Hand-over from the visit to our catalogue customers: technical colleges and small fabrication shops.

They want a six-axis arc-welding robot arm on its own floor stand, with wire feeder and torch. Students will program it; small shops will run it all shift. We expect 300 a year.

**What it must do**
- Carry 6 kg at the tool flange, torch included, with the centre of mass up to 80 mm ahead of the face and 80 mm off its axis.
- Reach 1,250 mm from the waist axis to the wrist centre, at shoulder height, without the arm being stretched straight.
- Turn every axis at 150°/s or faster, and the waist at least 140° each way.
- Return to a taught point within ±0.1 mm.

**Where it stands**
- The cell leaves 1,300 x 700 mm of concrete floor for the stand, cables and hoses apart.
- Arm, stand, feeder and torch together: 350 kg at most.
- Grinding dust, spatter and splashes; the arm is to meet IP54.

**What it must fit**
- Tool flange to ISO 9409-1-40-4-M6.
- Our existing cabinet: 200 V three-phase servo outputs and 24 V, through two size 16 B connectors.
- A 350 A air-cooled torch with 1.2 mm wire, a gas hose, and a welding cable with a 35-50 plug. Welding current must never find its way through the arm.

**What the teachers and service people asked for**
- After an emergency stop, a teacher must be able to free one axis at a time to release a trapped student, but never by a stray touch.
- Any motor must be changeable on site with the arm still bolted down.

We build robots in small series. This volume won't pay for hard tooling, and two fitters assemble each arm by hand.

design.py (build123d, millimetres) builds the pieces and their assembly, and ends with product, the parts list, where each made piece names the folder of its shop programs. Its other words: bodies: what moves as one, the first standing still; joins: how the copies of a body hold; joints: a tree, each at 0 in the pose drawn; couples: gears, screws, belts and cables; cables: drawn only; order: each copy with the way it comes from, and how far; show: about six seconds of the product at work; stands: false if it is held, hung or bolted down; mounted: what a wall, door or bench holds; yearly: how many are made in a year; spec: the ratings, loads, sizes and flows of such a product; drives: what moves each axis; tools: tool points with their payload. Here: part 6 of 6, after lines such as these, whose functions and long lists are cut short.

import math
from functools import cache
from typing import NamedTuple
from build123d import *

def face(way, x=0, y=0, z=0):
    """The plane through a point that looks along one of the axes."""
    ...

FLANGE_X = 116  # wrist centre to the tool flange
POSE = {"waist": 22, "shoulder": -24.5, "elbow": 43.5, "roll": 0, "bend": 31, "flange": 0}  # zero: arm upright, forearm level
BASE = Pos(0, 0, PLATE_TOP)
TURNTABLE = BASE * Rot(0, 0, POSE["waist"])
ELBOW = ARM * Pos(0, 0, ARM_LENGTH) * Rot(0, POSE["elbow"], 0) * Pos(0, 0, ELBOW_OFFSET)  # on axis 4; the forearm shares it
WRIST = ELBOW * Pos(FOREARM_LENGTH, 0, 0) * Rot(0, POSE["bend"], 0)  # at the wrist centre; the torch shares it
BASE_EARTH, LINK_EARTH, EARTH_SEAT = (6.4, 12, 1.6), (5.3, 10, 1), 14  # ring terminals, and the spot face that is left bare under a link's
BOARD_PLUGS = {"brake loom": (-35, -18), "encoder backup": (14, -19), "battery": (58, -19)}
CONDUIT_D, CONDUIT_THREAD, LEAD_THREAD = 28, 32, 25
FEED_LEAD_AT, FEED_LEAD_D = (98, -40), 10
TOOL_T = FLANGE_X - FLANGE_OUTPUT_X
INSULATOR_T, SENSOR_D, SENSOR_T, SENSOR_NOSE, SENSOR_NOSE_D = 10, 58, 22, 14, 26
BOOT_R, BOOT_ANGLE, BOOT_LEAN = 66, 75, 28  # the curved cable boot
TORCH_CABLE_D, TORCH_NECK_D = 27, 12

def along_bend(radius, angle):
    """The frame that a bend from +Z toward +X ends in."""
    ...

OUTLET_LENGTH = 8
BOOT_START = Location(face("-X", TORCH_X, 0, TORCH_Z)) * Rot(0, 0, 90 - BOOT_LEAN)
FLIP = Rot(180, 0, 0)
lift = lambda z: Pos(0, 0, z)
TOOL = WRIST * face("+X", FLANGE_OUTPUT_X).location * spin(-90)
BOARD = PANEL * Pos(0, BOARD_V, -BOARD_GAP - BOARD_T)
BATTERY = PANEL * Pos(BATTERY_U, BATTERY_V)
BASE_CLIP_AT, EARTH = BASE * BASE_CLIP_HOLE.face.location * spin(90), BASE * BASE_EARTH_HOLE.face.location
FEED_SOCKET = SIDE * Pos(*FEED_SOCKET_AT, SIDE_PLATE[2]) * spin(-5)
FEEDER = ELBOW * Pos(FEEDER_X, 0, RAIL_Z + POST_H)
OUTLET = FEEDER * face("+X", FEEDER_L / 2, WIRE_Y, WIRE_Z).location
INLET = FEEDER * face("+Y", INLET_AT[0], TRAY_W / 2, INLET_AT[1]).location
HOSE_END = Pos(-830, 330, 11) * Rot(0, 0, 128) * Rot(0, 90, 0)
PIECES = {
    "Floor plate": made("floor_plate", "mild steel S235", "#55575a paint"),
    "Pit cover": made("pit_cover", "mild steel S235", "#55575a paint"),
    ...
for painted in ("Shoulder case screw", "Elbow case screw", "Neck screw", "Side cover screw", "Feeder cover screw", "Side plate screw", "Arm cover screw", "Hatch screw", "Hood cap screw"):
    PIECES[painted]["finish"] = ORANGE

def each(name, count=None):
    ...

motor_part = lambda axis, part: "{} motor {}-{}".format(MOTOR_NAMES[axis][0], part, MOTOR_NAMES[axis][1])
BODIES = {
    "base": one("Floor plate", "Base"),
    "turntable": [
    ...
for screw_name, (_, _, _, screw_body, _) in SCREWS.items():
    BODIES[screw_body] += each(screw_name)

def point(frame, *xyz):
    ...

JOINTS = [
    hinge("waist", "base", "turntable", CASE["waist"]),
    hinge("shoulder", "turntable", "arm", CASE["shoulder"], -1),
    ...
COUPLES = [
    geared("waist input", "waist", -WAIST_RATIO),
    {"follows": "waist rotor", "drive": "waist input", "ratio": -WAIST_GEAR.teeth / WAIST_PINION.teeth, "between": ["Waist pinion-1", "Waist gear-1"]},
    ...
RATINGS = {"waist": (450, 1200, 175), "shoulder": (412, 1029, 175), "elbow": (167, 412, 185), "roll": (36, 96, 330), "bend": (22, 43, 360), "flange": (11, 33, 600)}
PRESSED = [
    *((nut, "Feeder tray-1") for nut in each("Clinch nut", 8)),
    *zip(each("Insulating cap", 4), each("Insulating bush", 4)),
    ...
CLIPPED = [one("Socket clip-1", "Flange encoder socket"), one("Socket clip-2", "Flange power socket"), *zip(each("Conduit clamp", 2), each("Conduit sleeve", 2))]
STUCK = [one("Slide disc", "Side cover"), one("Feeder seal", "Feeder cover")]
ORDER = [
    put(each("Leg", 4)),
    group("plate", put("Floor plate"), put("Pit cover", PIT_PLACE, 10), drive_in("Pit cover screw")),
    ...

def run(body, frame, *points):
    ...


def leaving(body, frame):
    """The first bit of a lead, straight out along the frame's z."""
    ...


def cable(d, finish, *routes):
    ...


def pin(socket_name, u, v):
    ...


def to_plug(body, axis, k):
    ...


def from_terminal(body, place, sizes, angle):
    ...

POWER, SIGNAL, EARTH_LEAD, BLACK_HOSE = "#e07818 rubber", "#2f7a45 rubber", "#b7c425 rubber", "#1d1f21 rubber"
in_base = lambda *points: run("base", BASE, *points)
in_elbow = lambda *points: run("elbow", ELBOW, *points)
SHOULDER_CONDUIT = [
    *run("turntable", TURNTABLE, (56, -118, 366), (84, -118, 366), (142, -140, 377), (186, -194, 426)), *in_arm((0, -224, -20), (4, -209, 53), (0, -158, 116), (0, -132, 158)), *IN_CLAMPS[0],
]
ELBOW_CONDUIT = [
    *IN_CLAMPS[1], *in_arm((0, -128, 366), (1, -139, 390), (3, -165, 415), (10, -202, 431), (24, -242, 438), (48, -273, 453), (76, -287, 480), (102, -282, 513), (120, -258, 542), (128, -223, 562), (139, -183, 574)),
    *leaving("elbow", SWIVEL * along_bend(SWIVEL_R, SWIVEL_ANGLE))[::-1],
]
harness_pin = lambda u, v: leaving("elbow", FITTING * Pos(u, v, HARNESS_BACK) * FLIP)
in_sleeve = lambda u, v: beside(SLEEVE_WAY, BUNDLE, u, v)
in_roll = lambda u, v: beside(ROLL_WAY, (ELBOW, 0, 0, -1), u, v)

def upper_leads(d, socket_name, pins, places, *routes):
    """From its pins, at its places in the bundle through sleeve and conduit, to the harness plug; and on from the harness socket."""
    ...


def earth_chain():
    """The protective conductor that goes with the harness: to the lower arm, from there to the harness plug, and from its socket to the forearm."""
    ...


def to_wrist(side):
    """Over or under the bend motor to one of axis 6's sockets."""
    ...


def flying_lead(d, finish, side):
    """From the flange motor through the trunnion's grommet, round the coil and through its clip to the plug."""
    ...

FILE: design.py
# Rails, all from the controller's cabinet through the two sockets of the connector panel:
#   200 V three-phase from six servo amplifiers, Power socket: axes 1 and 2 8 A (24 A for 1 s; 1.5 mm2, two poles a phase), axis 3 4 A (12 A; 0.75 mm2),
#     axes 4 and 5 1.5 A (4.5 A; 0.34 mm2), axis 6 1 A (3 A; 0.25 mm2); each power lead also holds its motor's earth and brake pair.
#   Earth, Power socket: to the panel through the socket's housing, to the base by the earth lead, and to each link that carries a motor by that motor's lead.
#     A conductor of 1.5 mm2 bonds the lower arm and the forearm, each at a ring terminal on bare metal, so that no link depends on a bearing for its earth.
#   24 V 4 A for the brakes, Power socket and brake loom. The stop buttons on cabinet and pendant cut the amplifiers and, by two contactors in series, this rail.
#     The brake board fuses each brake (0.8, 0.8, 0.45, 0.3, 0.3, 0.25 A) and switches its return on its amplifier's release signal. A suppressor diode across each coil lets it close in its rated time.
#     At every start the controller reads the board's monitor line with the contactors open, then shut: it shows a welded contact, and a shorted transistor or return.
#   The same 24 V ahead of the contactors, on a core of its own: it reaches the brakes only while the sunk enable button holds a relay in; an axis is freed by that button and its own.
#     A 24 V battery unit beside the cabinet, left out like it, feeds this core when the mains is off.
#   5 V 0.2 A and RS-485 for each encoder, Signal socket and encoder leads; 3.6 V from the battery through the board keeps their turn counts, and a capacitor does while it is changed.
#     The brake and battery pairs branch from the board's looms into the motor leads behind the sockets; the looms are drawn to the sockets
#   24 V 3 A for the feed motor and gas valve, Power socket and feeder lead, which also takes the collision sensor's pair from the torch cable to the stop circuit.
#   All that goes beyond the elbow passes the harness plug and socket, on 59 of their 61 poles of 7.5 A.
# The welding set is left out like the cabinet: its cable (350 A) comes through the Welding clip to the feeder's Current socket, its wire conduit plugs into the Wire inlet,
# and gas comes by the blue hose; all three go on through the torch cable. The feed drive's plastic plate, the sockets' jackets, the feeder's posts, the insulator and its capped bushes keep that current off the arm.
CABLES = [
    cable(10, POWER, pin("Power", 31, 4), in_base((-219, 49, 31), (-184, 75, 10), (-134, 88, 10), (-103, 95, 51), (-124, 93, 93), (-163, 79, 100), (-181, 52, 92)), to_plug("base", "waist", 0)),
    cable(5, SIGNAL, pin("Signal", -35, -4), in_base((-226, -52, 101), (-200, -74, 66), (-205, -44, 19), (-225, 6, 5), (-219, 54, 6), (-184, 53, 18)), to_plug("base", "waist", 1)),
    cable(10, POWER, pin("Power", 4, -9), in_sleeve(0, 7.4), run("turntable", TURNTABLE, (22, 12, 372), (52, 44, 398), (60, 71, 401), (60, 104, 401), (60, 110, 401.5), (66, 138, 420), (85, 138, 462), (102, 128, 503)), to_plug("turntable", "shoulder", 0)),
    cable(5, SIGNAL, pin("Signal", -28, 3), in_sleeve(7.5, 6), run("turntable", TURNTABLE, (6, 14, 380), (46, 44, 408), (60, 71, 410.5), (60, 108, 410.5), (70, 155, 428), (102, 190, 485)), to_plug("turntable", "shoulder", 1)),
    cable(
        4, EARTH_LEAD, pin("Power", 36, -8), in_base((-228, 58, 44), (-193, 87, 27), (-133, 94, 25), (-59, 119, 14), (31, 135, 13), (66, 138, 93), (27, 124, 156), (20, 92, 172)),
        from_terminal("base", EARTH, BASE_EARTH, -90)[::-1],
    ),
    cable(6, "grey rubber", leaving("base", BOARD * Pos(*BOARD_PLUGS["brake loom"]) * FLIP), run("base", BASE, (-240, -39, 160), (-224, -43, 115), (-232, -38, 62)), pin("Power", -34, 8)[::-1]),
    cable(4, "grey rubber", leaving("base", BOARD * Pos(*BOARD_PLUGS["encoder backup"]) * FLIP), run("base", BASE, (-248, 15, 170), (-234, 14, 144), (-240, 12, 119)), pin("Signal", 12, -8)[::-1]),
    *(
        cable(2, finish, leaving("base", BOARD * Pos(*BOARD_PLUGS["battery"]) * Pos(u) * FLIP), run("base", BASE, (-249, 58 + u, 166), (-251, 64 + u, 145)), leaving("base", BATTERY * face("-Y", u, -44, -28).location)[::-1])
        for finish, u in (("red rubber", 1.25), ("black rubber", -1.25))
    ),
    cable(CONDUIT_D, BLACK_HOSE, SHOULDER_CONDUIT),
    cable(CONDUIT_D, BLACK_HOSE, ELBOW_CONDUIT),
    *earth_chain(),
    *upper_leads(
        8, "Power", (-4, 3), ((-6.2, -5.6), (-5.6, -3.7)), harness_pin(7, -6), in_elbow((111, -27, -46), (89, -15, -64), (65, -5, -61), (53, 20, -38), (67, 41, -30), (79, 54, -33)),
        in_elbow((85, 67, -36), (85, 104, -36), (84, 127, -52), (76, 124, -84), (52, 92, -99)), to_plug("elbow", "elbow", 0),
    ),
    *upper_leads(
        5, "Signal", (-28, 9), ((3.6, -4.8), (2.9, -2.9)), harness_pin(10, 2), in_elbow((105, -34, -33), (77, -30, -45), (49, -19, -43), (45, 10, -33), (67, 32, -25), (81, 51, -24)),
        in_elbow((85, 67, -28), (85, 104, -28), (84, 140, -48), (62, 150, -96)), to_plug("elbow", "elbow", 1),
    ),
    *upper_leads(6, "Power", (4, 3), ((4.3, 0.6), (2.3, 4)), harness_pin(-9, -4), in_elbow((97, -30, -46), (72, -25, -75), (36, -38, -72), (10, -44, -45), (-14, -38, -18)), to_plug("elbow", "roll", 0)),
    *upper_leads(5, "Signal", (-4, 9), ((8.6, -3.6), (7.8, -2.2)), harness_pin(-2, -10), in_elbow((99, -30, -54), (79, -34, -87), (38, -49, -86), (1, -48, -56), (-35, -44, -26), (-70, -38, -11)), to_plug("elbow", "roll", 1)),
    *upper_leads(6, "Power", (-8, 9), ((0.2, -9.4), (0.2, -7.7)), in_roll(-1.6, -2.4), to_plug("forearm", "bend", 0)),
    *upper_leads(5, "Signal", (0, 3), ((-3.3, 0.6), (-3.2, 4.3)), in_roll(-1.1, 3.1), run("forearm", ELBOW, (376, 3, 7), (394, -12, 14)), to_plug("forearm", "bend", 1)),
    *upper_leads(5, "Power", (4, 9), ((9.8, 1.5), (7.7, 2.8)), in_roll(3.8, 1.9), to_wrist(1)),
    *upper_leads(4, "Signal", (-16, 3), ((-0.7, -3.2), (-0.7, -0.1)), in_roll(3.4, -3), to_wrist(-1)),
    flying_lead(5, POWER, 1),
    flying_lead(4, SIGNAL, -1),
    *upper_leads(5, "Power", (-12, -9), ((-8.3, 0.6), (-7.8, 2.4)), harness_pin(7, 9), in_elbow((109, -41, -6), (99, -43, 12)), leaving("elbow", FEED_SOCKET * lift(-12) * FLIP)[::-1]),
    cable(
        5, "#3a2a22 rubber", leaving("elbow", FEED_SOCKET * face("+X", 18, 0, 16).location), in_elbow((136, -94, 12), (160, -85, 10), (179, -75, 24), (181, -57, 54), (179, -44, 73)),
        run("elbow", FEEDER, (*FEED_LEAD_AT, -3), (*FEED_LEAD_AT, 4), (92, -41, 18), (77, -41, 25), (58, -38, 22), (44, -30, 20)),
    ),
    cable(
        TORCH_CABLE_D, BLACK_HOSE, leaving("elbow", OUTLET * lift(OUTLET_LENGTH)), in_elbow((257, 13, 109), (296, 42, 72), (334, 92, 43)),
        run("forearm", ELBOW, (390, 112, -10), (480, 112, -100), (535, 106, -198), (612, 96, -234), (668, 88, -172)),
        run("wrist", WRIST, (116, 78, -26)), leaving("tool", WRIST * BOOT_START * along_bend(BOOT_R, BOOT_ANGLE))[::-1],
    ),
    cable(4, BLACK_HOSE, leaving("tool", WRIST * face("+Y", FLANGE_X + INSULATOR_T + SENSOR_T / 2, SENSOR_D / 2).location), run("tool", WRIST, (132, 46, 10), (136, 40, 33), (152, 24, 57), (162, 19, 72))),
    cable(
        16, "#2f8fd0 rubber", leaving("elbow", INLET * lift(-31)), in_elbow((19, 62, 118), (0, 108, 100), (-60, 122, 30), (-112, 104, -60)),
        run("turntable", TURNTABLE, (-235, 70, 992), (-310, 60, 785), (-390, 60, 460)), run("base", Pos(), (-470, -60, 250), (-560, -20, 40), (-690, 150, 11)), leaving("base", HOSE_END * FLIP)[::-1],
    ),
]
AXES = list(POSE)
SEAM = [(0, -6, 20, 0, -33, 0), (5, 2, 11, -12, -24, -11), (8, 17, -8, -16, -8, -11), (6, 30, -25, -10, 5, -5), (0, 36, -33, 0, 10, 0), (-6, 30, -25, 10, 5, 5), (-8, 17, -8, 16, -8, 11), (-5, 2, 11, 12, -24, 11)]
pose_at = lambda angles, seconds, **more: {"move": dict(zip(AXES, angles)), "seconds": seconds, **more}
SHOW = [
    pose_at((-45, -12, -8, 25, 45, -50), 1),
    pose_at(SEAM[0], 0.9),
    *(pose_at(angles, 0.35, steady=True) for angles in SEAM[1:] + SEAM[:1]),
    pose_at((35, -10, 5, -25, -90, 50), 0.9),
    pose_at((0,) * 6, 0.9),
]

product = {
    "name": "Six-axis arc-welding robot",
    "yearly": 300,
    "pieces": PIECES,
    "bodies": BODIES,
    "joins": [[*pair, how] for how, pairs in (("press", PRESSED), ("clamp", CLIPPED), ("glue", STUCK)) for pair in pairs],
    "joints": JOINTS,
    "couples": COUPLES,  # both gear pairs run in their reducers' grease, in sealed rooms with a filler and a drain
    "drives": [{"joint": axis, "by": [motor_part(axis, "housing"), motor_part(axis, "rotor")], "rated": rated, "peak": peak, "speed": speed, "brake": True} for axis, (rated, peak, speed) in RATINGS.items()],
    "tools": [{"on": "Tool flange-1", "at": point(TOOL, 0, 0, TOOL_T), "payload_kg": 6}],
    "cables": CABLES,
    "order": ORDER,
    "show": SHOW,
    "stands": False,
    "mounted": each("Leg", 4),
    "spec": {"grams": 145000 + 143000 + 5000},
}
